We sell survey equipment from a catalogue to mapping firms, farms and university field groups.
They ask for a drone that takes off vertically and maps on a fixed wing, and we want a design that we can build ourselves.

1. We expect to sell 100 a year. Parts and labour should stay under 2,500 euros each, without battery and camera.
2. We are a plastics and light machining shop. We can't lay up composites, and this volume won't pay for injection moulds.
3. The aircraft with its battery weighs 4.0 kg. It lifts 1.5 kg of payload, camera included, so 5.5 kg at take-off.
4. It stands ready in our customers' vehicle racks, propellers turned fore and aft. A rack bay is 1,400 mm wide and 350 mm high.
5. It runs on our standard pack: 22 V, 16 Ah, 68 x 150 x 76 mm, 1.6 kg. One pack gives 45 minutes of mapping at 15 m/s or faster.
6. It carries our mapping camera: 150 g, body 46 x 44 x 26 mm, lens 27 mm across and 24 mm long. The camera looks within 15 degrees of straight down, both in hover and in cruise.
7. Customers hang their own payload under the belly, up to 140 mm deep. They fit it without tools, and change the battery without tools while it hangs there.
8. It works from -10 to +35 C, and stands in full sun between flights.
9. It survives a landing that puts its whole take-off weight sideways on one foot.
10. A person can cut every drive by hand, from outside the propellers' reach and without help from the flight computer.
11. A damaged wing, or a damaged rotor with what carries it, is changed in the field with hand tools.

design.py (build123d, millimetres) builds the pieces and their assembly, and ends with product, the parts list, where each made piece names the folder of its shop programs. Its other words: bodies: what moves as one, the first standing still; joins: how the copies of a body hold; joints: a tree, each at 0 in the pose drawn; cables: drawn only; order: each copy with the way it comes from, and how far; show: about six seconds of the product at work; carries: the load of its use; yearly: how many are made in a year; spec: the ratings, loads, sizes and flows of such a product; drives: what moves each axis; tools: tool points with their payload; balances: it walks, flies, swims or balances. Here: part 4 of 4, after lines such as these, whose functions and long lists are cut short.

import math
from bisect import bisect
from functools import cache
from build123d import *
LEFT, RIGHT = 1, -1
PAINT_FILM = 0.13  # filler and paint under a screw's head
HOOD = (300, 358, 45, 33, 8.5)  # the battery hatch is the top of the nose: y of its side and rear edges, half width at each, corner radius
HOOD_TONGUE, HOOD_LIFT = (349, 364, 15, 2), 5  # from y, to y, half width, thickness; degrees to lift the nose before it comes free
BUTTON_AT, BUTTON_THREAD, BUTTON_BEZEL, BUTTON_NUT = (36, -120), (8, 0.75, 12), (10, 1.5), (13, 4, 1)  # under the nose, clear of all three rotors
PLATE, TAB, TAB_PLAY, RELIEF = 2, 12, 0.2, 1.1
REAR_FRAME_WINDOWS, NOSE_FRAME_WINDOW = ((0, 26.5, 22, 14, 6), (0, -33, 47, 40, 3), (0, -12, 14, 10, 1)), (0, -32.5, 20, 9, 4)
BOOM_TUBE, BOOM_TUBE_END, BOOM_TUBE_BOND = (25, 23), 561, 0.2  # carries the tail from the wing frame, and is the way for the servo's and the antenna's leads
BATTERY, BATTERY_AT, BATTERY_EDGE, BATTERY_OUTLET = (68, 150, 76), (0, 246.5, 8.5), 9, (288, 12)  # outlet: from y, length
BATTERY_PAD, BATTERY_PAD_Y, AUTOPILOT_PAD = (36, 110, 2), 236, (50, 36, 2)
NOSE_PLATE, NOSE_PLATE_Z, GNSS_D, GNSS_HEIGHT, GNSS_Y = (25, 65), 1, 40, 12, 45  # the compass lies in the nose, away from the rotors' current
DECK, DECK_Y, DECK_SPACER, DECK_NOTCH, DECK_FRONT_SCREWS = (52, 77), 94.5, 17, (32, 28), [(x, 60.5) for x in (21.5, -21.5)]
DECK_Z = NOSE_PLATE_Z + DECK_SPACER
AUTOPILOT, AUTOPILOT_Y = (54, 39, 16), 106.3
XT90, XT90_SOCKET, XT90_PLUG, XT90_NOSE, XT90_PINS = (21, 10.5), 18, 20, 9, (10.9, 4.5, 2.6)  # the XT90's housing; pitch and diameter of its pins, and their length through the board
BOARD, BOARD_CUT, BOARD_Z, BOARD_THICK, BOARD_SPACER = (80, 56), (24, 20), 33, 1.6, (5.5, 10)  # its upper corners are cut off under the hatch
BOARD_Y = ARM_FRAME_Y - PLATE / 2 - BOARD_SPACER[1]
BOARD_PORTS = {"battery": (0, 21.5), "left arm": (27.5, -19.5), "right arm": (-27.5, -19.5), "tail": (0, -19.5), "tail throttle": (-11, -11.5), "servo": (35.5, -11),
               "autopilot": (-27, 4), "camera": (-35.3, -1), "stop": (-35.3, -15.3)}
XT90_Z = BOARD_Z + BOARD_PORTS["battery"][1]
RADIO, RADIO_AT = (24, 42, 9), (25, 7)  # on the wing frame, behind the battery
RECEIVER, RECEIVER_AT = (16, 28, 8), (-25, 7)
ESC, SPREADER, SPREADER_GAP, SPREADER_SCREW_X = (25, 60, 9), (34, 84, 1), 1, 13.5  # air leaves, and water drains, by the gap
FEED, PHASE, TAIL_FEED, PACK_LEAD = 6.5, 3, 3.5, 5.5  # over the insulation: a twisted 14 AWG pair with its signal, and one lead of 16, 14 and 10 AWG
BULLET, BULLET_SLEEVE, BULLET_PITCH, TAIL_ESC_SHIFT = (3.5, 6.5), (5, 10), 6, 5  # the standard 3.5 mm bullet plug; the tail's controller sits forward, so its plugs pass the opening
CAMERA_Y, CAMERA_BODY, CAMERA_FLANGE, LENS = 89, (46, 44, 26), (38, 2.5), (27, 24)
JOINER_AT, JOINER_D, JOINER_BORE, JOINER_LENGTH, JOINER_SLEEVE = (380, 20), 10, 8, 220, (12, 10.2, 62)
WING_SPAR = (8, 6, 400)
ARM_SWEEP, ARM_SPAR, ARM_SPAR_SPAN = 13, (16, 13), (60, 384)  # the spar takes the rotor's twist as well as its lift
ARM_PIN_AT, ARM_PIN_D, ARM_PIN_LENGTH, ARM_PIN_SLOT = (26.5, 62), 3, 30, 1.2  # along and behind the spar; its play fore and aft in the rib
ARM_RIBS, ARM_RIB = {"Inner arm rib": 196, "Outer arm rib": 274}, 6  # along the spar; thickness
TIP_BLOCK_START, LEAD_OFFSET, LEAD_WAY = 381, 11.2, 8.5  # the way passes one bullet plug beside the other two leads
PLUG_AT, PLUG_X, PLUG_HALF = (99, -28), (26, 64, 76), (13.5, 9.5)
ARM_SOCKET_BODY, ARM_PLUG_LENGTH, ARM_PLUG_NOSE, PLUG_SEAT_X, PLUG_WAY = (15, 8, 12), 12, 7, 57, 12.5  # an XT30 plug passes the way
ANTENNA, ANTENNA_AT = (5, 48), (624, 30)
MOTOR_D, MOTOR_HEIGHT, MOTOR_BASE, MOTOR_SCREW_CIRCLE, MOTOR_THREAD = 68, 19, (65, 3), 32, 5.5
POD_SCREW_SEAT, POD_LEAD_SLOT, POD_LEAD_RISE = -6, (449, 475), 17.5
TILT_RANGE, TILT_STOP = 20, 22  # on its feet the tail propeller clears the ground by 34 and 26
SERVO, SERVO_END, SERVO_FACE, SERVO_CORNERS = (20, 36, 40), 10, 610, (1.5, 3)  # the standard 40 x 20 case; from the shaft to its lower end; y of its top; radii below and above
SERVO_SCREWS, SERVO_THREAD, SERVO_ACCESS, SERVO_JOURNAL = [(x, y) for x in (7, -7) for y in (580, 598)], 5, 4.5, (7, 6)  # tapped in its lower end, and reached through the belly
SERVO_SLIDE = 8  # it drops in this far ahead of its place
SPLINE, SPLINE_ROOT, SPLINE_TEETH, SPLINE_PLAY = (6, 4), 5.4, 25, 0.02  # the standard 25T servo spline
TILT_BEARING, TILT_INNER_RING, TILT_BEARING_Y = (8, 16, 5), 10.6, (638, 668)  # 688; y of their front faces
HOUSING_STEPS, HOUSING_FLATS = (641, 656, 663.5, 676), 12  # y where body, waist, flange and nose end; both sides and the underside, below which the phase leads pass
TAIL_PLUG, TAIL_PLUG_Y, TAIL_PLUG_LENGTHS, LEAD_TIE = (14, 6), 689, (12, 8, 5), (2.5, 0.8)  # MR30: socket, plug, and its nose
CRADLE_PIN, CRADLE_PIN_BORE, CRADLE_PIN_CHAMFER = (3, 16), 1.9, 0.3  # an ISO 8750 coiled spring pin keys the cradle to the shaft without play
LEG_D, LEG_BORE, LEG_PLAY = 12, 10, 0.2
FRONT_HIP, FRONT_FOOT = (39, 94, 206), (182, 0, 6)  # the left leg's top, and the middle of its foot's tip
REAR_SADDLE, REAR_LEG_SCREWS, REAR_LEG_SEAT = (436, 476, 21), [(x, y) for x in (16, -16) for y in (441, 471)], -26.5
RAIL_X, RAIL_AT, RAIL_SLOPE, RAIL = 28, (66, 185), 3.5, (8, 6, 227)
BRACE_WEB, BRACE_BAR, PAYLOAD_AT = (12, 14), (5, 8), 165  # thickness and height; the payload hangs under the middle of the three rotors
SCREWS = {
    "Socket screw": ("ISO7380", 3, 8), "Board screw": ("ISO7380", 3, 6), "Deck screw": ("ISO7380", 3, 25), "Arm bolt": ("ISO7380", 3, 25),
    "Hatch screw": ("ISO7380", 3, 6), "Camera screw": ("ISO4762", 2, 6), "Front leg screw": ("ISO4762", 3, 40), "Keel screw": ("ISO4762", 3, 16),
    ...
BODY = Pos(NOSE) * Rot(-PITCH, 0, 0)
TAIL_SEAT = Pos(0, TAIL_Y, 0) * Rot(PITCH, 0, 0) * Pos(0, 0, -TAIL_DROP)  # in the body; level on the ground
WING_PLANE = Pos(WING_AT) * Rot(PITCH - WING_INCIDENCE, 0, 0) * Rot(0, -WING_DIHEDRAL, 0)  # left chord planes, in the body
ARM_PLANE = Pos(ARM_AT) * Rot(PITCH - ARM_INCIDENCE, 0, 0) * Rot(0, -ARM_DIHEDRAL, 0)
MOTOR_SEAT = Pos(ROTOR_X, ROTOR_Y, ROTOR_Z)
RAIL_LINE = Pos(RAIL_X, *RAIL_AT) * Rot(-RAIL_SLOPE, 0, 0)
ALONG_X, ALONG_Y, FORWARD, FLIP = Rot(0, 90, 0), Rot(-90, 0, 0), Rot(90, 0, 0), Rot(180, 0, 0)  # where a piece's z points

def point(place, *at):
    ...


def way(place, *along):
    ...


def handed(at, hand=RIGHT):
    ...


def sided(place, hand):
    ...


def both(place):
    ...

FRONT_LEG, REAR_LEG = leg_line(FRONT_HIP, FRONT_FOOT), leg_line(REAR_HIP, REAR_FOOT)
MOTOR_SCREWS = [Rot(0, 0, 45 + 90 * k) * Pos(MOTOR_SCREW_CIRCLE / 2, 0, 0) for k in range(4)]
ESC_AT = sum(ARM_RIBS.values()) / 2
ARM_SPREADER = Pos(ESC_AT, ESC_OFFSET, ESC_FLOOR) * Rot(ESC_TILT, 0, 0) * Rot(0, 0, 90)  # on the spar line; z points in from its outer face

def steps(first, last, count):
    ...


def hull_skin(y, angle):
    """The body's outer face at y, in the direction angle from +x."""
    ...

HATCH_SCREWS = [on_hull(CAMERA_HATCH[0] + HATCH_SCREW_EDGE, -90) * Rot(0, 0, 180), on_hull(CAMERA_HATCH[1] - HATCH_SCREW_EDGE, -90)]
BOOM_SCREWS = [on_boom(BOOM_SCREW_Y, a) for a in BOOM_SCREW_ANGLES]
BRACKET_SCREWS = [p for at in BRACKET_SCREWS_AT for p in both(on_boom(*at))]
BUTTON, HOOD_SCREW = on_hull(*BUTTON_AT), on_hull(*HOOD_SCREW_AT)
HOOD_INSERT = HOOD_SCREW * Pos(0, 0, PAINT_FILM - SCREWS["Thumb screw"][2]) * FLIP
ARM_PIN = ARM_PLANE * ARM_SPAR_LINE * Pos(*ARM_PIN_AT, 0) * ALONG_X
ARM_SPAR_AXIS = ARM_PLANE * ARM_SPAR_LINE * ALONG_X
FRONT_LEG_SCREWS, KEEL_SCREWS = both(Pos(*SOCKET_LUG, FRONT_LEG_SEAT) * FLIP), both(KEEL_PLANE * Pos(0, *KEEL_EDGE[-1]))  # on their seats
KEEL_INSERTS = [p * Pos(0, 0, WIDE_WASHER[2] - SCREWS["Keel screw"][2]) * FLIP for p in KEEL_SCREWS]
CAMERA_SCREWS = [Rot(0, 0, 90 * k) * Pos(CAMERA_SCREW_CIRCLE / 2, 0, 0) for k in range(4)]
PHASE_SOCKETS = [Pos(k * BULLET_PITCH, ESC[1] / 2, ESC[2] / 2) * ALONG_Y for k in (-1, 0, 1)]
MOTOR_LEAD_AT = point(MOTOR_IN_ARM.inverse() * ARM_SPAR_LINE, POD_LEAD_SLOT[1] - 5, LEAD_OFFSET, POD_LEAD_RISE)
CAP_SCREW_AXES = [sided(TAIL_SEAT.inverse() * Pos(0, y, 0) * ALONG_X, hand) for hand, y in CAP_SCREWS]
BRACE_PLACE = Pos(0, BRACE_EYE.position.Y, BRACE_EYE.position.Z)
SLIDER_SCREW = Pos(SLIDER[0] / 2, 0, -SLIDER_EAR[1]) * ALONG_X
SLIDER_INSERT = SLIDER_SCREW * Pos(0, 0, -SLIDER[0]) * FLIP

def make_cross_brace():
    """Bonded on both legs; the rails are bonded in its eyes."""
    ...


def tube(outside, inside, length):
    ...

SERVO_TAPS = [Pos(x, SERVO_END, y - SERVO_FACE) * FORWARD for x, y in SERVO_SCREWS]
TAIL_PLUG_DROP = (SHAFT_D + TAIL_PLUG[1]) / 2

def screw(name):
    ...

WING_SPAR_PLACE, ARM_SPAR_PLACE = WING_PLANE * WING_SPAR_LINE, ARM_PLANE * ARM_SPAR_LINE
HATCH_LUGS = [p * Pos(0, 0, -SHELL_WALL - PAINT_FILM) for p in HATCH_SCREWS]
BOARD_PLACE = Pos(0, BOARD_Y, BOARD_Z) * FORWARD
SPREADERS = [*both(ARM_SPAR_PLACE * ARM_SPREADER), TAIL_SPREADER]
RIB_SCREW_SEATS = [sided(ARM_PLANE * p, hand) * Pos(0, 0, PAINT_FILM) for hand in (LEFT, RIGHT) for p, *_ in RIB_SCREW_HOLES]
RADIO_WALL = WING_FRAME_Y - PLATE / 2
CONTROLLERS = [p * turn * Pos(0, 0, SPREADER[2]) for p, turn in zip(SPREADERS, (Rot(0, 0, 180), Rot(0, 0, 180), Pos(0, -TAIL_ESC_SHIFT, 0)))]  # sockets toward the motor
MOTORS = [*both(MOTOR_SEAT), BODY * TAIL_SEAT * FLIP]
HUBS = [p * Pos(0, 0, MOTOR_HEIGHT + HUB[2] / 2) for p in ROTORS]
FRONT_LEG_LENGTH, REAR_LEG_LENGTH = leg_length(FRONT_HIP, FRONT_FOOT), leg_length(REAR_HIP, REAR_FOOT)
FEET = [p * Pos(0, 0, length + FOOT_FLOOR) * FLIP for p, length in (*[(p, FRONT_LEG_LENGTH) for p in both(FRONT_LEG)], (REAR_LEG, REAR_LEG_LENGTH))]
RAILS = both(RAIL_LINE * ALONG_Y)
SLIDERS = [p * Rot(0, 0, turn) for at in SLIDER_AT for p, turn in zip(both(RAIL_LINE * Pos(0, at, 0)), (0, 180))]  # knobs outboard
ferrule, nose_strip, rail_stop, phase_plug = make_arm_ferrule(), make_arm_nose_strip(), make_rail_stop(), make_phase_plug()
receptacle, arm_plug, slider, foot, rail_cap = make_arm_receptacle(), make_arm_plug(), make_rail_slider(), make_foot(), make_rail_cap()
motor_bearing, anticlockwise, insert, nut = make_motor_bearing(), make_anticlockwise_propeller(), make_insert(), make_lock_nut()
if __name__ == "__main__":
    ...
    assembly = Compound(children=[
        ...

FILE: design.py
        *[BODY * Pos(x, y, REAR_LEG_SEAT) * FLIP * screw("Rear leg screw") for x, y in REAR_LEG_SCREWS],  # Rear leg screw
        *[p * tube(LEG_D, LEG_BORE, FRONT_LEG_LENGTH) for p in both(FRONT_LEG)],  # Front leg
        REAR_LEG * tube(LEG_D, LEG_BORE, REAR_LEG_LENGTH),  # Rear leg-1
        *[p * foot for p in FEET],  # Foot
        BRACE_PLACE * make_cross_brace(),  # Cross brace-1
        *[p * tube(*RAIL) for p in RAILS],  # Payload rail
        *[p * rail_cap for p in RAILS],  # Rail cap
        *[p * Pos(0, 0, RAIL[2]) * rail_stop for p in RAILS],  # Rail stop
        *[p * slider for p in SLIDERS],  # Rail slider
        *[p * SLIDER_INSERT * insert for p in SLIDERS],  # Rail insert
        *[p * screw("Thumb screw") for p in (*[at * SLIDER_SCREW for at in SLIDERS], BODY * HOOD_SCREW * Pos(0, 0, PAINT_FILM))],  # Thumb screw
    ])


def each(name, *numbers):
    return [f"{name}-{n}" for n in numbers or (1,)]


def four(name, first=1):
    return each(name, *range(first, first + 4))


def xyz(v):
    return [round(c, 3) for c in Vector(v)]


def put(copies, place=None, along=(0, 0, 1), travel=30):
    """A step of the assembly: the copies come from a direction of a place."""
    copies = [copies] if isinstance(copies, str) else copies
    return {"put": copies, "from": xyz(way(place, *along)), "travel": travel} if place is not None else {"put": copies}


def group(name, steps, *arrival):
    return [{"group": name, "steps": steps}, put("@" + name, *arrival)]


def made(material, finish, *names):
    return {name: {"folder": name.lower().replace(" ", "_"), "material": material, "finish": finish} for name in names}

def bought(what, material, finish, grams=None, **more):
    return {"bought": what, "material": material, "finish": finish, **({"grams": grams} if grams else {}), **more}


def carbon(what, outside, inside, length):
    return bought(f"carbon fibre {what} {outside} x {inside} x {length:g}", "carbon fibre", CARBON, round(1.55e-3 * math.pi / 4 * (outside ** 2 - inside ** 2) * length, 1))


def tapped(d, pitch, places, start, end):
    return [{"male": False, "d": d, "pitch": pitch, "from": xyz(point(p, 0, 0, start)), "to": xyz(point(p, 0, 0, end))} for p in places]


def shank(d, pitch, length):
    return [{"male": True, "d": d, "pitch": pitch, "from": [0, 0, 0], "to": [0, 0, -length]}]


def joined(how, copy, *others):
    return [[copy, partner, how] for partner in others]


def paired(how, copies, partners):
    return [[a, b, how] for a, b in zip(copies, partners)]


UP, DOWN, AFT, FORE, PORT = (0, 0, 1), (0, 0, -1), (0, 1, 0), (0, -1, 0), (1, 0, 0)
WHITE, ORANGE, CARBON, BLACK, DARK, PALE = "#f2f2f2 paint", "#d4640a paint", "#232426 plastic", "black plastic", "#2b2d30 plastic", "#c4c6c8 paint"
MOTOR, SERVO_UNIT = "brushless outrunner motor 6007 KV320 22 V 600 W", "brushless steel-gear servo 40 x 20 x 36, 7.4 V 5 N m with angle sensor"
STAINLESS = {"material": "stainless steel", "finish": "stainless steel"}
HANDS = ((LEFT, "Left", 1), (RIGHT, "Right", 2))
MOTOR_FIXED = [[f"Motor base-{n}", f"Motor stator-{n}", f"Motor winding-{n}", *each("Motor bearing", 2 * n - 1, 2 * n)] for n in (1, 2, 3)]
MOTOR_TURNING = [[f"Motor bell-{n}", f"Motor magnet ring-{n}"] for n in (1, 2, 3)]
PROPELLERS = ["Clockwise propeller-1", *each("Anticlockwise propeller", 1, 2)]
ROTOR_NAMES = ("left rotor", "right rotor", "tail rotor")
POD_BOLT_NUMBERS = {LEFT: (1,), RIGHT: (2, 3)}


def wing_joins(side, n):
    """The spar is fast in the root only, so the skins grow and shrink freely along it."""
    skins = [f"{side} {face} wing skin-1" for face in ("upper", "lower")]
    return [*joined("glue", skins[0], skins[1]), *[join for skin in skins for join in joined("glue", skin, f"{side} wing root-1", f"Middle wing rib-{n}", f"{side} wing core-1")],
            [f"Wing spar-{n}", f"{side} wing root-1", "glue"], [f"Lock insert-{n}", f"{side} wing root-1", "press"]]


def arm_joins(side, n):
    """Lift and twist pass from the spigot through the spar to the clamped ferrule. The skins are fast at the tip block only; the other ribs slide."""
    skins, inside = [f"{side} {face} arm skin-1" for face in ("upper", "lower")], [f"{name}-{n}" for name in ("Arm root rib", *ARM_RIBS, "Arm tip block", "Arm nose strip")]
    return [*joined("glue", skins[0], skins[1]), *[join for skin in skins for join in joined("glue", skin, *inside)],
            *joined("glue", f"Arm spar-{n}", f"Pod spigot-{n}", f"Arm ferrule-{n}"), [f"Arm tip block-{n}", f"Pod spigot-{n}", "glue"], ["Arm socket-1", f"Arm ferrule-{n}", "clamp"],
            *joined("glue", f"{side} pin block-1", f"Longeron-{n}", "Lower shell-1", f"Arm pin-{n}"), *joined("glue", f"{side} plug housing-1", "Lower shell-1", f"Arm receptacle-{n}")]


def wing_steps(hand, side, n):
    plane, spar = BODY * sided(WING_PLANE, hand), BODY * sided(WING_SPAR_PLACE * ALONG_X, hand)
    frame = [put(f"{side} wing root-1"), put(f"Lock insert-{n}", plane), put(f"Wing spar-{n}", spar, UP, 60), put(f"Middle wing rib-{n}", spar)]
    panel = [put(f"{side} lower wing skin-1"), *group(f"{side} wing frame", frame, plane), put(f"{side} upper wing skin-1", plane), {"put": [f"{side} wing core-1"], "in_place": "poured"}]
    return [*group(f"{side} wing", panel, BODY, (hand, 0, 0), 90), put(f"Lock screw-{n}", plane, DOWN)]


def phase_plugs(n):
    return each("Phase plug", *range(3 * n - 2, 3 * n + 1))


def controller_steps(n, *more):
    """The leads are plugged in while the hatch hangs open."""
    place = BODY * SPREADERS[n - 1]
    hatch = [put(f"Heat spreader-{n}"), put(f"Speed controller-{n}", place), *[put(copy, place, DOWN) for copy in more], put(phase_plugs(n), BODY * CONTROLLERS[n - 1], AFT)]
    return [*group(f"controller {n}", hatch, place, DOWN), put(four("Spreader screw", 4 * n - 3), place, DOWN)]


def arm_steps(hand, side, n):
    """The motor's leads are pushed one by one through the way in the tip to the open hatch, and the pod follows them."""
    plane, spar, seat, bolts = BODY * sided(ARM_PLANE, hand), BODY * sided(ARM_SPAR_AXIS, hand), MOTORS[n - 1], POD_BOLT_NUMBERS[hand]
    frame = [put(f"Arm spar-{n}"), put(f"Arm ferrule-{n}", spar, DOWN, 40), put(f"Arm root rib-{n}", spar, DOWN, 80), put(f"Inner arm rib-{n}", spar, UP, 210),
             put(f"Outer arm rib-{n}", spar, UP, 150), put(f"Pod spigot-{n}", spar, UP, 40), put(f"Arm tip block-{n}", spar, UP, 80)]
    arm = [put(f"{side} lower arm skin-1"), put(f"Arm grommet-{n}", plane, DOWN), put(f"Arm nose strip-{n}", plane), *group(f"{side} arm frame", frame, plane), put(f"{side} upper arm skin-1", plane),
           *[put(f"Rib screw-{k + 1}", BODY * RIB_SCREW_SEATS[k]) for k in range(4 * n - 4, 4 * n)]]
    pod = [put(f"{side} pod-1"), put(f"Motor plate-{n}", seat), put(MOTOR_FIXED[n - 1] + MOTOR_TURNING[n - 1], seat),
           *[put(four(name, 4 * n - 3), seat, DOWN) for name in ("Motor sleeve", "Motor washer", "Front motor screw")]]
    return [*group(f"{side} arm", arm, spar, UP, 70), put([f"Arm bolt-{n}", f"Arm pinch screw-{n}"], BODY), *group(f"{side} pod", pod, spar, UP, 75),
            put(each("Pod bolt", *bolts), plane, DOWN, 40), put(each("Pod washer", *bolts), plane), put(each("Pod nut", *bolts), plane),
            *controller_steps(n), put(f"Arm plug-{n}", BODY, (hand, 0, 0))]


ARM_FRAME_STEPS = [put("Arm frame-1"), put("Arm socket-1", BODY, FORE), put(four("Socket screw"), BODY, AFT), put(four("Board spacer"), BODY, FORE), put(four("Board screw", 5), BODY, AFT)]
SHAFT_STEPS = [put("Tilt shaft-1"), *[put([f"Tilt bearing {ring} ring-{n}" for ring in ("outer", "inner")], BODY, end, travel) for n, end, travel in ((1, FORE, 20), (2, AFT, 95))]]
BOOM_STEPS = [
    put("Tilt housing-1"), put("Shaft hub-1", BODY), *group("tilt shaft", SHAFT_STEPS, BODY, AFT, 55), put("Circlip-1", BODY, AFT, 90), put("Hub screw-1", BODY),
    put("Servo bracket-1", BODY), put("Antenna-1", BODY), put("Boom tube-1", BODY, FORE)]
SERVO_STEPS = [put(["Servo-1", "Servo output-1"]), put("Servo coupling-1", BODY, AFT), put("Pinch screw-1", BODY)]
CHASSIS_STEPS = [
    put("Longeron-2"), put(each("Battery wall", 1, 2), BODY, PORT), put("Longeron-1", BODY, PORT), *group("arm frame", ARM_FRAME_STEPS, BODY, FORE), put("Battery tray-1", BODY, DOWN),
    put("Battery pad-1", BODY, UP, 70), put("Wing frame-1", BODY, AFT), put(["Control receiver-1", "Telemetry radio-1"], BODY, UP, 40),
    put(each("Wing lug", 1, 2), BODY, AFT), put("Rear frame-1", BODY, AFT), put("Joiner sleeve-1", BODY, PORT, 70), *group("boom", BOOM_STEPS, BODY, AFT, 70)]
DECK_STEPS = [
    put("Nose plate-1"), put("Satellite receiver-1", BODY), put(each("Deck spacer", 1, 2), BODY), put("Avionics deck-1", BODY), put(each("Deck screw", 1, 2), BODY),
    put(each("Deck nut", 1, 2), BODY, DOWN), put("Autopilot pad-1", BODY), put("Autopilot-1", BODY)]
CAMERA_STEPS = [
    put("Camera plate-1"), put(four("Damper"), BODY, DOWN), put("Camera-1", BODY), put(four("Camera screw"), BODY, DOWN), put("Camera cradle-1", BODY, DOWN), put("Camera hatch-1", BODY, DOWN)]
TAIL_STEPS = [put("Tail cradle-1"), put(MOTOR_FIXED[2] + MOTOR_TURNING[2], MOTORS[2]), put(four("Tail motor screw"), MOTORS[2], DOWN), put("Cradle screw-1", BODY)]
GEAR_STEPS = [
    put("Front leg bracket-1"), put("Cross brace-1", FRONT_LEG, way(FRONT_LEG.inverse(), 0, FRONT_FOOT[1] - FRONT_HIP[1], FRONT_FOOT[2] - FRONT_HIP[2])),
    *[step for k, p in enumerate(both(FRONT_LEG)) for step in (put(f"Front leg-{k + 1}", p, UP, 60), put(f"Foot-{k + 1}", FEET[k], DOWN))],
    put(each("Payload rail", 1, 2), RAIL_LINE, AFT, 40), put(each("Rail cap", 1, 2), RAIL_LINE, FORE, 10),
    *[step for k in (3, 4, 1, 2) for step in (*group(f"slider {k}", [put(f"Rail slider-{k}"), put(f"Rail insert-{k}", SLIDERS[k - 1] * SLIDER_INSERT)], RAIL_LINE, AFT, 130),
                                              put(f"Thumb screw-{k}", SLIDERS[k - 1] * SLIDER_SCREW))],
    put(each("Rail stop", 1, 2), RAIL_LINE, AFT)]
HOOD_STEPS = [put("Battery hatch-1"), put("Hatch tongue-1", BODY, DOWN), *group("hatch post", [put("Hatch post-1"), put("Hatch insert-3", BODY * HOOD_INSERT)], BODY, (0, 1, -1))]
ORDER = [
    put("Lower shell-1"), put("Arming button-1", BODY * BUTTON), put("Button nut-1", BODY * BUTTON, DOWN), put(each("Hatch lug", 1, 2), BODY),
    *[put(f"Hatch insert-{k + 1}", BODY * p) for k, p in enumerate(HATCH_LUGS)],
    put(["Front leg block-1", "Tray bearer-1", "Rear leg block-1"], BODY, UP, 60), put("Controller cradle-1", BODY, UP, 60), put(four("Leg insert"), BODY),
    *[put(f"Leg insert-{k + 5}", BODY * p) for k, p in enumerate(KEEL_INSERTS)], put("Nose frame-1", BODY, UP, 60), *group("chassis", CHASSIS_STEPS, BODY, UP, 70),
    put([f"{side} pin block-1" for _, side, _ in HANDS], BODY, UP, 70), put([f"{side} coaming-1" for _, side, _ in HANDS] + each("Seam strip", 1, 2), BODY, UP, 60),
    put("Upper shell-1", BODY, UP, 90), *[put(f"{name} screw-{k + 1}", BODY * p) for name, places in (("Bracket", BRACKET_SCREWS), ("Boom", BOOM_SCREWS)) for k, p in enumerate(places)],
    {"put": ["Coupling disc-1"], "path": [xyz(way(BODY, *FORE) * 2 * SERVO_SLIDE), xyz(way(BODY, *UP) * 50)]}, {"group": "servo", "steps": SERVO_STEPS},
    {"put": ["@servo"], "path": [xyz(way(BODY, *FORE) * SERVO_SLIDE), xyz(way(BODY, *UP) * 50)]}, put(four("Servo screw"), BODY, DOWN),
    put("Fin-1", BODY, UP, 80), put("Wing pin-1", BODY, PORT, 130), put("Wing joiner-1", BODY, PORT, 160),
    *[step for hand, side, n in HANDS for step in (put(f"Fin screw-{n}", BODY, (hand, 0, 0)), put(f"Arm pin-{n}", BODY * sided(ARM_PIN, hand)),
                                                   put(f"{side} plug housing-1", BODY, (hand, 0, 0)), put(f"Arm receptacle-{n}", BODY, (hand, 0, 0)))],
    *controller_steps(3, "Heat sink-1"),
    *group("board", [put("Power board-1"), put("Battery socket-1", BODY, AFT)], BODY, FORE), put(four("Board screw"), BODY, FORE),
    put(each("Deck spacer", 3, 4), BODY), *group("deck", DECK_STEPS, BODY), put(each("Deck screw", 3, 4), BODY),
    *group("camera", CAMERA_STEPS, BODY, DOWN, 80), *[put(f"Hatch screw-{k + 1}", BODY * p) for k, p in enumerate(HATCH_SCREWS)],
    *group("front gear", GEAR_STEPS, BODY, DOWN),
    *[put(copy, BODY * p) for k, (p, bolt) in enumerate(zip(FRONT_LEG_SCREWS + KEEL_SCREWS, each("Front leg screw", 1, 2) + each("Keel screw", 1, 2))) for copy in (f"Leg washer-{k + 1}", bolt)],
    put("Rear leg socket-1", BODY, DOWN), put(four("Rear leg screw"), BODY, DOWN), put("Rear leg-1", REAR_LEG, UP, 60), put("Foot-3", FEET[2], DOWN),
    *[step for hands in HANDS for step in wing_steps(*hands) + arm_steps(*hands)],
    *group("tail", TAIL_STEPS, BODY, AFT, 50), put("Cradle pin-1", BODY, PORT),
    *group("tail leads", [put("Tail socket-1"), put("Tail plug-1", BODY, AFT)], BODY, DOWN), {"put": ["Lead tie-1"], "in_place": "tied"},
    put("Tail cap-1", BODY, UP, 50), *[put(f"Cap screw-{k + 1}", BODY * TAIL_SEAT * p) for k, p in enumerate(CAP_SCREW_AXES)],
    *[put(copy, p) for k, p in enumerate(HUBS) for copy in (PROPELLERS[k], f"Propeller washer-{k + 1}", f"Propeller screw-{k + 1}")],
    put("Battery-1", BODY, UP, 100), {"put": each("Battery strap", 1, 2), "in_place": "threaded"},  # the straps stay in the tray, and close on top of the pack
    {"put": ["Battery plug-1"], "path": [xyz(way(BODY, *AFT) * (XT90_NOSE + 1)), xyz(way(BODY, *UP) * 30)]},
    {"group": "battery hatch", "steps": HOOD_STEPS},
    {"put": ["@battery hatch"], "turn": {"at": xyz(point(BODY, hull_skin(HOOD[1], math.pi / 2))), "axis": [1, 0, 0], "angle": -HOOD_LIFT},  # its tongue tucks under the upper shell
     "path": [xyz(way(BODY, *FORE) * (HOOD_TONGUE[1] - HOOD[1] + 2)), xyz(way(BODY, *UP) * 80)]}, put("Thumb screw-5", BODY * HOOD_SCREW)]


def cable(d, finish, *corners, moving=0):
    """Runs straight from corner to corner of the body, and rounds each; its last points may ride on the tail."""
    corners = [point(BODY, *Vector(c)) for c in corners]
    ways = [(b - a).normalized() for a, b in zip(corners, corners[1:])]
    path = [(corners[0], ways[0])]
    for at, before, after in zip(corners[1:], ways, ways[1:]):
        reach = max(BEND * d * math.tan(math.radians(before.get_angle(after)) / 2), d)
        path += [(at - before * reach, before), (at + after * reach, after)]
    path = [p for p, following in zip(path, path[1:] + [(corners[-1], None)]) if (p[0] - following[0]).length > 1 or p is path[0]] + [(corners[-1], ways[-1])]
    return {"d": d, "finish": finish, "through": [["tail" if k >= len(path) - moving else "airframe", xyz(at), xyz(along)] for k, (at, along) in enumerate(path)]}


def port(name, ahead=0):
    return point(BOARD_PLACE, *BOARD_PORTS[name], BOARD_THICK + ahead)


def on_side(hand, *corners):
    return [handed(c, hand) for c in corners]


def along_coaming(hand, z):
    """Beside the arm frame and outside a longeron, to its last window."""
    return on_side(hand, (48, 175, z), (48, 285, z), (43.6, 318, z - 6))


def lead_end(controller, k):
    return point(controller * PHASE_SOCKETS[k + 1], 0, 0, BULLET_SLEEVE[1])


def arm_feeds(hand, side):
    plug_end, (_, aft, z), start = PLUG_SEAT_X + ARM_SOCKET_BODY[2] + ARM_PLUG_LENGTH, point(ARM_SPREADER, 0, 0, SPREADER[2] + ESC[2] / 2), port(f"{side.lower()} arm")
    along_spar = [point(ARM_SPAR_PLACE, station, aft, z) for station in (149, ESC_AT - ESC[1] / 2)]
    return [cable(FEED, BLACK_LEAD, start, *[(start.X, PLUG_AT[0], drop) for drop in (start.Z, PLUG_AT[1] + 0.5)], handed((PLUG_SEAT_X, PLUG_AT[0], PLUG_AT[1] + 0.5), hand)),
            cable(FEED, BLACK_LEAD, *on_side(hand, (plug_end, *PLUG_AT), (plug_end + 12, *PLUG_AT), *along_spar))]


def arm_phase_lead(hand, k):
    """One of three, from its plug to the motor; the bow beyond the outer rib lets the controller's hatch hang open."""
    (station, aft, z), (_, across, up) = point(ARM_SPAR_PLACE.inverse(), lead_end(CONTROLLERS[0], k)), point(Rot(120 - 120 * k, 0, 0), 0, -0.6 * PHASE, 0)
    in_way = [(s, LEAD_OFFSET + across, up) for s in (ARM_SPAR_SPAN[1] - 6, POD_LEAD_SLOT[0] + 9 - up)]
    corners = [point(ARM_SPAR_PLACE, *at) for at in ((station, aft, z), (station + 8, aft, z), (308, aft + 12, 0), (346, aft - 5, 0), *in_way)]
    return cable(PHASE, BLACK_LEAD, *on_side(hand, *corners, point(BODY.inverse() * MOTOR_SEAT, MOTOR_LEAD_AT.X - 1.4 * up, MOTOR_LEAD_AT.Y + across, 0)))


def tail_phase_leads(k):
    """One of three side by side under tube and housing, laid in before the boom is closed, and the motor's own lead; the bow up the tube's side lets the controller's hatch hang open."""
    x, start, under = k * (PHASE + 0.2), lead_end(CONTROLLERS[2], k), -HOUSING_FLATS - PHASE / 2 - 0.1
    bow = [point(Rot(0, 27 * turn - 13 * k, 0), 0, y, -(BOOM_TUBE[0] + PHASE) / 2 - 0.7) for y, turn in zip(steps(480, 556, 6), (0, 1, 2, 3, 2, 1, 0))]
    plug_end = TAIL_PLUG_Y + sum(TAIL_PLUG_LENGTHS[:2])
    return [cable(PHASE, BLACK_LEAD, start, (start.X, REAR_SADDLE[0], start.Z + 1.2), *bow, (x, 572, under), (x, 677, under), (x, TAIL_PLUG_Y - 4.5, -TAIL_PLUG_DROP), (x, TAIL_PLUG_Y, -TAIL_PLUG_DROP), moving=3),
            cable(PHASE, BLACK_LEAD, (x, plug_end, -TAIL_PLUG_DROP), (x, plug_end + 8.5, -TAIL_PLUG_DROP), point(TAIL_SEAT, x, -24, 0), moving=4)]


def tail_feed(d, finish, x, *start):
    """Forward from the board, down ahead of the arm socket, and aft under the battery tray."""
    under = ((146, NOSE_FRAME_WINDOW[1]), (162, -38), (282, -38), (322, -32.5), (345, -25))
    return cable(d, finish, *start, (x, 121, start[-1][2]), (x, 121, NOSE_FRAME_WINDOW[1]), *[(x, y, z) for y, z in under], point(CONTROLLERS[2], x, -ESC[1] / 2, ESC[2] / 2))


BEND, BLACK_LEAD, RED_LEAD, GREY_LEAD = 3.05, "black rubber", "red rubber", "grey rubber"  # bend radius in diameters
AUTOPILOT_TOP, RADIO_Y = DECK_Z + PLATE + AUTOPILOT_PAD[2] + AUTOPILOT[2], RADIO_WALL - RADIO[2] / 2
TAIL_PORT, XT30_PITCH = port("tail"), 5
CABLES = [
    *[cable(PACK_LEAD, finish, *[(x + bow, y, XT90_Z) for bow, y in ((0, BATTERY_OUTLET[0]), (0, 275), (18, 252), (18, 226), (0, 203), (0, BOARD_Y + XT90_SOCKET + XT90_PLUG))])
      for x, finish in ((XT90_PINS[0] / 2, RED_LEAD), (-XT90_PINS[0] / 2, BLACK_LEAD))],
    *[lead for hand, side, _ in HANDS for lead in arm_feeds(hand, side)], *[arm_phase_lead(hand, k) for hand in (LEFT, RIGHT) for k in (-1, 0, 1)],
    *[tail_feed(TAIL_FEED, finish, x, (x, TAIL_PORT.Y, TAIL_PORT.Z)) for x, finish in ((-XT30_PITCH / 2, RED_LEAD), (XT30_PITCH / 2, BLACK_LEAD))],
    tail_feed(1.6, GREY_LEAD, -5.4, port("tail throttle"), port("tail throttle", 11), (-8, 135, 11)),
    *[lead for k in (-1, 0, 1) for lead in tail_phase_leads(k)],
    cable(3.5, GREY_LEAD, port("servo"), port("servo", 12), (48, port("servo", 12).Y, 3), *along_coaming(LEFT, 2), (44.2, 335, -4), (0, 335, -4), (0, SERVO_FACE - SERVO[1], -4)),
    cable(3, GREY_LEAD, port("autopilot"), port("autopilot", 12), (-14, 120, AUTOPILOT_TOP + 11), (-14, 100, AUTOPILOT_TOP + 11), (-14, 100, AUTOPILOT_TOP)),
    cable(2.4, GREY_LEAD, port("camera"), port("camera", 12), (-35.3, 120, 4), (-10, 120, 4), (-10, CAMERA_Y + CAMERA_BODY[1] / 2, 4)),
    cable(2.4, GREY_LEAD, (0, GNSS_Y + 13, NOSE_PLATE_Z + GNSS_HEIGHT), (0, GNSS_Y + 13, 27), (0, AUTOPILOT_Y - AUTOPILOT[1] / 2, 27)),
    *[cable(2, GREY_LEAD, *on_side(hand, (AUTOPILOT[0] / 2, 112, 28), (38, 112, 28), (47.5, 150, 16)), *along_coaming(hand, 8), *on_side(hand, (43.6, 339.5, 1), (x, 339.5, 1)))
      for hand, x in ((LEFT, RADIO_AT[0] + RADIO[0] / 2), (RIGHT, RECEIVER[0] / 2 - RECEIVER_AT[0]))],
    cable(2.4, RED_LEAD, *[point(BUTTON, 0, 0, -BUTTON_THREAD[2] - more) for more in (0, 9)], (-28, 60, -8), (-34, 92, 4), (-40, 125, 14), port("stop", 12), port("stop")),
    cable(2, BLACK_LEAD, (RADIO_AT[0] - RADIO[0] / 2, RADIO_Y, 4), (0, RADIO_Y, 4), (0, 570, 4), (0, 570, 36), (0, 598, 41), (0, ANTENNA_AT[0] - ANTENNA[0] / 2, 41))]

product = {
    "name": "Winged tricopter for aerial mapping",
    "yearly": 100,
    "pieces": {
        **made("ASA", WHITE, "Upper shell", "Lower shell", "Battery hatch", "Camera hatch"),
        **made("ASA", ORANGE, *[f"{side} {face} {part} skin" for _, side, _ in HANDS for face in ("upper", "lower") for part in ("wing", "arm")]),
        **made("ASA", ORANGE, "Left pod", "Right pod"),
        **made("resin", WHITE, "Fin", "Tail cap", "Left plug housing", "Right plug housing"),
        **made("ASA", "white plastic", "Front leg bracket", "Rear leg socket"),
        **made("ASA", BLACK, "Hatch lug", "Hatch tongue", "Hatch post", "Left coaming", "Right coaming", "Seam strip", "Left pin block", "Right pin block", "Tray bearer", "Camera cradle",
               "Controller cradle", "Left wing root", "Right wing root", "Arm root rib", "Arm tip block", "Arm nose strip",
               "Servo bracket", "Front leg block", "Rear leg block", "Cross brace", "Rail slider", "Rail stop", *ARM_RIBS),
        **made("phenolic laminate", DARK, "Nose frame", "Arm frame", "Wing frame", "Rear frame", "Longeron", "Wing lug", "Battery wall", "Battery tray", "Nose plate", "Avionics deck",
               "Camera plate", "Middle wing rib"),
        **made("aluminium 5052-H32", "aluminium", "Heat spreader", "Motor plate"),
        **made("aluminium 6061-T6", "aluminium", "Arm socket", "Arm ferrule", "Tail cradle", "Tilt housing", "Servo coupling", "Pod spigot", "Wing pin", "Shaft hub"),
        **made("stainless steel 303", "stainless steel", "Tilt shaft"),
        **made("foam", "black rubber", "Battery pad", "Autopilot pad"),
        **made("rubber EPDM", "black rubber", "Foot"),
        **made("FR4", "green plastic", "Power board"),
        "Motor base": bought(MOTOR, "aluminium", PALE, 30, threads=tapped(3, 0.5, MOTOR_SCREWS, 0, MOTOR_THREAD)),
        "Motor stator": bought(MOTOR, "electrical steel", "steel", 40),
        "Motor winding": bought(MOTOR, "copper", "copper", 35),
        "Motor bearing": bought(MOTOR, "steel", "steel", 2.5),
        "Motor bell": bought(MOTOR, "aluminium", PALE, 32, threads=tapped(4, 0.7, [Pos()], MOTOR_HEIGHT, MOTOR_HEIGHT - 8)),
        "Motor magnet ring": bought(MOTOR, "steel", "#3a3b3d paint", 35),
        "Clockwise propeller": bought("carbon fibre propeller 20 x 6.5 in, clockwise", "carbon fibre", CARBON, 42),
        "Anticlockwise propeller": bought("carbon fibre propeller 20 x 6.5 in, anticlockwise", "carbon fibre", CARBON, 42),
        "Servo": bought(SERVO_UNIT, "aluminium", BLACK, 74, threads=tapped(2, 0.4, SERVO_TAPS, 0, SERVO_THREAD)),
        "Servo output": bought(SERVO_UNIT, "steel", "steel", 2, threads=tapped(3, 0.5, [Pos()], SPLINE[1], -2)),
        "Speed controller": bought("brushless speed controller 22 V 40 A", "aluminium", BLACK, 28),
        "Phase plug": bought("3.5 mm bullet plug 40 A with sleeve", "brass", BLACK, 0.7),
        "Tail socket": bought("MR30 three-pole socket 30 A", "PA6", "yellow plastic", 1.2),
        "Tail plug": bought("MR30 three-pole plug 30 A", "PA6", "yellow plastic", 1.2),
        "Coupling disc": bought("PEEK Oldham coupling disc, size 19", "PEEK", "#b9a88a plastic", 2),
        "Cradle pin": bought(f"coiled spring pin ISO 8750 {CRADLE_PIN[0]} x {CRADLE_PIN[1]}", "stainless steel", "stainless steel", 0.55),
        "Circlip": bought("internal circlip DIN 472 16 x 1", "stainless steel", "stainless steel", 0.7, flexible=True),
        "Heat sink": bought("finned aluminium heat sink 60 x 25 x 10", "aluminium", "aluminium", 14),
        **{f"{side} wing core": bought("two-part rigid polyurethane pouring foam, 40 kg a cubic metre", "rigid PU foam", "#e3d9a8 plastic", 22) for _, side, _ in HANDS},
        "Battery": bought("lithium-ion battery pack 6S 22 V 16 Ah with 100 A fuse, protection board and thermistor", "plastic", "#2a4f8f plastic", 1600),
        "Battery strap": bought("hook and loop battery strap 20 x 350", "fabric", "black fabric", 5, flexible=True),
        "Battery socket": bought("XT90PB-M board-mount male connector 90 A", "PA6", "yellow plastic", 8),
        "Battery plug": bought("XT90-S anti-spark female connector 90 A", "PA6", "yellow plastic", 7),
        "Arm receptacle": bought("XT30 2+2 power and signal socket 30 A", "PA6", BLACK, 2),
        "Arm plug": bought("XT30 2+2 power and signal plug 30 A", "PA6", BLACK, 2),
        "Autopilot": bought("autopilot 5 V 2.5 W with gyroscopes, accelerometers and barometer", "plastic", DARK, 38),
        "Satellite receiver": bought("RTK satellite receiver and compass 5 V 0.7 W", "plastic", BLACK, 24),
        "Control receiver": bought("radio control receiver 2.4 GHz 5 V 0.3 W", "plastic", BLACK, 5),
        "Telemetry radio": bought("telemetry radio 868 MHz 5 V 2 W", "aluminium", "aluminium", 16),
        "Antenna": bought("helical antenna 868 MHz", "plastic", BLACK, 4),
        "Camera": bought("mapping camera 12 V 4 W with 25 mm lens", "aluminium", BLACK, 150, threads=tapped(2, 0.4, CAMERA_SCREWS, 0, 5)),
        "Damper": bought("silicone ball damper", "silicone", "#3d6fb4 rubber", 0.8),
        "Arming button": bought("latching panel push button 8 mm, changeover contact 36 V 1 A", "stainless steel", "stainless steel", 4, threads=shank(*BUTTON_THREAD)),
        "Button nut": {"bought": "ISO4035 M8x0.75"},
        "Boom tube": carbon("tube", *BOOM_TUBE, BOOM_TUBE_END - RADIO_WALL),
        "Arm spar": carbon("torsion tube with 45 degree plies", *ARM_SPAR, ARM_SPAR_SPAN[1] - ARM_SPAR_SPAN[0]),
        "Wing spar": carbon("tube", *WING_SPAR),
        "Wing joiner": carbon("tube", JOINER_D, JOINER_BORE, JOINER_LENGTH),
        "Joiner sleeve": carbon("tube", *JOINER_SLEEVE),
        "Front leg": carbon("tube", LEG_D, LEG_BORE, FRONT_LEG_LENGTH),
        "Rear leg": carbon("tube", LEG_D, LEG_BORE, REAR_LEG_LENGTH),
        "Payload rail": carbon("tube", *RAIL),
        "Rail cap": bought("rubber end cap for 8 mm tube", "rubber", "black rubber", 0.4),
        "Arm grommet": bought("oval rubber grommet 36 x 11", "rubber", "black rubber", 0.4),
        "Lead tie": bought("cable tie 2.5 x 100", "PA6", BLACK, 0.2, flexible=True),  # drawn without its head
        **{name: {"bought": "BEARING 688"} for name in ("Tilt bearing outer ring", "Tilt bearing inner ring")},
        **{name: {"bought": f"{standard} {'' if standard == 'TAPPING' else 'M'}{d}x{length}", **STAINLESS} for name, (standard, d, length) in SCREWS.items()},
        "Thumb screw": bought("knurled thumb screw M3x12", "stainless steel", "#232426 paint", 2, threads=shank(3, 0.5, SCREWS["Thumb screw"][2])),
        **{f"{name} insert": {"bought": "INSERT M3x4"} for name in ("Hatch", "Lock", "Leg", "Rail")},
        **{f"{name} nut": {"bought": "ISO10511 M3", **STAINLESS} for name in ("Deck", "Pod")},
        "Board spacer": bought("hexagon spacer M3 x 10, tapped through", "aluminium", "aluminium", 0.5, threads=tapped(3, 0.5, [Pos()], 0, BOARD_SPACER[1])),
        "Deck spacer": bought(f"nylon spacer 6 x 3.2 x {DECK_SPACER}", "PA6", "white plastic", 0.4),
        "Motor sleeve": bought("aluminium spacer 5 x 3.2 x 4", "aluminium", "aluminium", 0.13),
        **{f"{name} washer": bought("wide washer ISO 7093 M3, 9 x 3.2 x 0.8", "stainless steel", "stainless steel", 0.35) for name in ("Motor", "Leg")},
        "Pod washer": {"bought": "ISO7089 M3", **STAINLESS},
        "Propeller washer": bought("wedge-locking washer pair M4, 9 x 4.4 x 1.8", "stainless steel", "stainless steel", 0.6),
        "Arm pin": {"bought": f"ISO2338 {ARM_PIN_D}x{ARM_PIN_LENGTH}"}},
    "bodies": {
        "airframe": ["Lower shell-1"],
        "tail": ["Tilt shaft-1", "Servo output-1", "Servo coupling-1", "Pinch screw-1", "Coupling disc-1", "Shaft hub-1", "Hub screw-1", *each("Tilt bearing inner ring", 1, 2),
                 "Tail cradle-1", "Cradle screw-1", "Cradle pin-1", "Tail cap-1", "Tail socket-1", "Tail plug-1", "Lead tie-1", *each("Cap screw", 1, 2), *four("Tail motor screw"), *MOTOR_FIXED[2]],
        **{name: [*MOTOR_TURNING[k], PROPELLERS[k], f"Propeller washer-{k + 1}", f"Propeller screw-{k + 1}"] for k, name in enumerate(ROTOR_NAMES)}},
    "joins": [
        *joined("glue", "Lower shell-1", "Upper shell-1", *each("Hatch lug", 1, 2), *each("Longeron", 1, 2), "Nose plate-1", "Nose frame-1", "Arm frame-1",
                "Front leg block-1", "Tray bearer-1", "Controller cradle-1", "Rear leg block-1"),
        *[join for shell in ("Lower shell-1", "Upper shell-1") for join in joined(
            "glue", shell, "Wing frame-1", "Rear frame-1", "Servo bracket-1", "Tilt housing-1", "Left coaming-1", "Right coaming-1", *each("Seam strip", 1, 2))],
        *[join for _, side, n in HANDS for join in joined(
            "glue", f"Longeron-{n}", "Arm frame-1", "Wing frame-1", "Wing pin-1", *each("Battery wall", 1, 2), "Battery tray-1", "Tray bearer-1", f"{side} coaming-1")],
        *[join for n in (1, 2) for join in joined("glue", f"Wing lug-{n}", "Wing frame-1", "Rear frame-1", "Joiner sleeve-1")],
        *joined("glue", "Battery tray-1", "Arm frame-1", "Tray bearer-1"), *joined("glue", "Battery hatch-1", "Hatch tongue-1", "Hatch post-1"),
        *joined("glue", "Boom tube-1", "Wing frame-1", "Rear frame-1", "Rear leg block-1", "Tilt housing-1"), *joined("glue", "Servo bracket-1", "Tilt housing-1", "Antenna-1"),
        *paired("glue", ("Camera cradle-1", "Front leg block-1"), ("Camera hatch-1", "Nose frame-1")),
        ["Controller cradle-1", "Rear leg block-1", "glue"], ["Battery socket-1", "Power board-1", "solder"],
        *joined("glue", "Wing frame-1", "Control receiver-1", "Telemetry radio-1"), *joined("glue", "Autopilot pad-1", "Avionics deck-1", "Autopilot-1"),
        *paired("glue", ("Satellite receiver-1", "Battery pad-1", "Heat sink-1"), ("Nose plate-1", "Battery tray-1", "Heat spreader-3")),
        *paired("glue", each("Speed controller", 1, 2, 3), each("Heat spreader", 1, 2, 3)),
        *[join for _, side, n in HANDS for join in wing_joins(side, n) + arm_joins(side, n)],
        *joined("glue", "Front leg bracket-1", *each("Front leg", 1, 2)), *joined("glue", "Cross brace-1", *each("Front leg", 1, 2), *each("Payload rail", 1, 2)),
        ["Rear leg-1", "Rear leg socket-1", "glue"], *paired("glue", each("Rail stop", 1, 2), each("Payload rail", 1, 2)), *paired("clamp", four("Rail slider"), each("Payload rail", 1, 2, 1, 2)),
        *paired("press", each("Foot", 1, 2, 3), (*each("Front leg", 1, 2), "Rear leg-1")), *paired("press", each("Rail cap", 1, 2), each("Payload rail", 1, 2)),
        *paired("press", each("Hatch insert", 1, 2, 3), (*each("Hatch lug", 1, 2), "Hatch post-1")), *paired("press", four("Rail insert"), four("Rail slider")),

        *joined("press", "Rear leg block-1", *four("Leg insert")), *joined("press", "Tray bearer-1", *each("Leg insert", 5, 6)),
        *[join for strap in each("Battery strap", 1, 2) for join in joined("tie", strap, "Battery-1", "Battery tray-1")],  # closed by hook and loop
        *paired("press", ("Battery plug-1", "Tail plug-1", *each("Arm plug", 1, 2)), ("Battery socket-1", "Tail socket-1", *each("Arm receptacle", 1, 2))),  # held by their sprung contacts
        *[join for n in (1, 2, 3) for join in joined("press", f"Speed controller-{n}", *phase_plugs(n))],
        *joined("tie", "Lead tie-1", "Tilt shaft-1", "Tail socket-1"), ["Circlip-1", "Tilt housing-1", "snap"], *joined("press", "Cradle pin-1", "Tail cradle-1", "Tilt shaft-1"),
        *paired("clamp", ("Servo coupling-1", "Shaft hub-1"), ("Servo output-1", "Tilt shaft-1"))],
    "joints": [
        {"name": "tail tilt", "type": "hinge", "on": "airframe", "moves": "tail", "at": xyz(point(BODY, 0, (sum(TILT_BEARING_Y) + TILT_BEARING[2]) / 2, 0)), "axis": [round(c, 6) for c in way(BODY, *AFT)], "range": [-TILT_RANGE, TILT_RANGE]},
        *[{"name": name, "type": "hinge", "on": on, "moves": name, "at": xyz(point(p, 0, 0, MOTOR_HEIGHT / 2)), "axis": [0, 0, 1]} for name, on, p in zip(ROTOR_NAMES, ("airframe", "airframe", "tail"), MOTORS)]],
    "drives": [
        {"joint": "tail tilt", "by": ["Servo-1", "Servo output-1"], "rated": 1.5, "peak": 5, "speed": 300},
        *[{"joint": name, "by": [f"Motor base-{k + 1}", f"Motor bell-{k + 1}"], "rated": 0.45, "peak": peak, "speed": speed}
          for k, (name, peak, speed) in enumerate(zip(ROTOR_NAMES, (0.66, 0.66, 0.82), (30000, 30000, 33000)))]],
    "tools": [{"on": "Payload rail-1", "at": xyz(point(RAIL_LINE, -RAIL_X, PAYLOAD_AT, 0)), "payload_kg": 1.5}],
    "carries": [{"on": each("Payload rail", 1, 2), "newtons": 15}],
    "balances": True,
    # Each rotor lifts 18 N in hover (4,000 rpm, 0.42 N m). The tail's peaks at 36 N (5,500 rpm, 0.82 N m); the speed controllers hold the front two
    # to 5,000 rpm, 28 N and 0.66 N m, so in balance all three lift 84 N, 1.6 times the take-off weight.
    # At 20 m/s the tail propeller rolls on the tilt servo with 1.1 N m, pulsing to 2.2; slewing at 240 degrees a second, the autopilot's limit, adds a reversing 0.9.
    # Battery rail, 22 V, 29 A in hover and 68 A at peak: battery with its fuse, its female XT90-S (the isolator, under the battery hatch), shunts on the power board,
    # then a transistor switch in each of the three feeds to the speed controllers, which peak at 27 A for the tail and about 20 A for each front rotor.
    # Arming button, on a three-core lead: pushed in, it sets a latch on the board, which turns on those three switches and the servo's converter and rides through
    # an open contact or lead; let out, its other contact clears the latch, which cuts all four drives without the autopilot.
    # 5 V 3 A from the board: autopilot, and through it satellite receiver, radio and control receiver.
    # 7.4 V 5 A from the board, only while armed: tilt servo, 4.8 A at stall. 12 V 1 A from the board: camera, on a four-pole JST GH plug; the arming button's has three poles.
    # Each motor has its own speed controller and three phase leads with bullet plugs; the tail's part again at a keyed plug under the cap.
    # Throttle, servo and trigger signals pass from the autopilot through the board into each feed.
    # An arm's feed is drawn as one round cable, and the small plugs at board, servo and radios are left out
    "cables": CABLES,
    "order": ORDER,
    "show": [
        {"move": {"left rotor": -360, "right rotor": 360, "tail rotor": 360}, "seconds": 1.5},
        {"move": {"left rotor": -1080, "right rotor": 1080, "tail rotor": 1080, "tail tilt": TILT_RANGE}, "seconds": 1.5, "steady": True},
        {"move": {"left rotor": -2160, "right rotor": 2160, "tail rotor": 2160, "tail tilt": -TILT_RANGE}, "seconds": 2, "steady": True},
        {"move": {"left rotor": -2880, "right rotor": 2880, "tail rotor": 2880, "tail tilt": 0}, "seconds": 1.5, "steady": True}],
    "spec": {"grams": 4000, "volts": 22, "size": [1400, None, 350],  # 5.5 kg at take-off, less the payload
             "loads": [{"on": on, "newtons": newtons, "way": list(UP), "at": xyz(p.position)} for on, newtons, p in (("Left pod-1", 55, MOTORS[0]), ("Tail cradle-1", 36, MOTORS[2]))]},
}
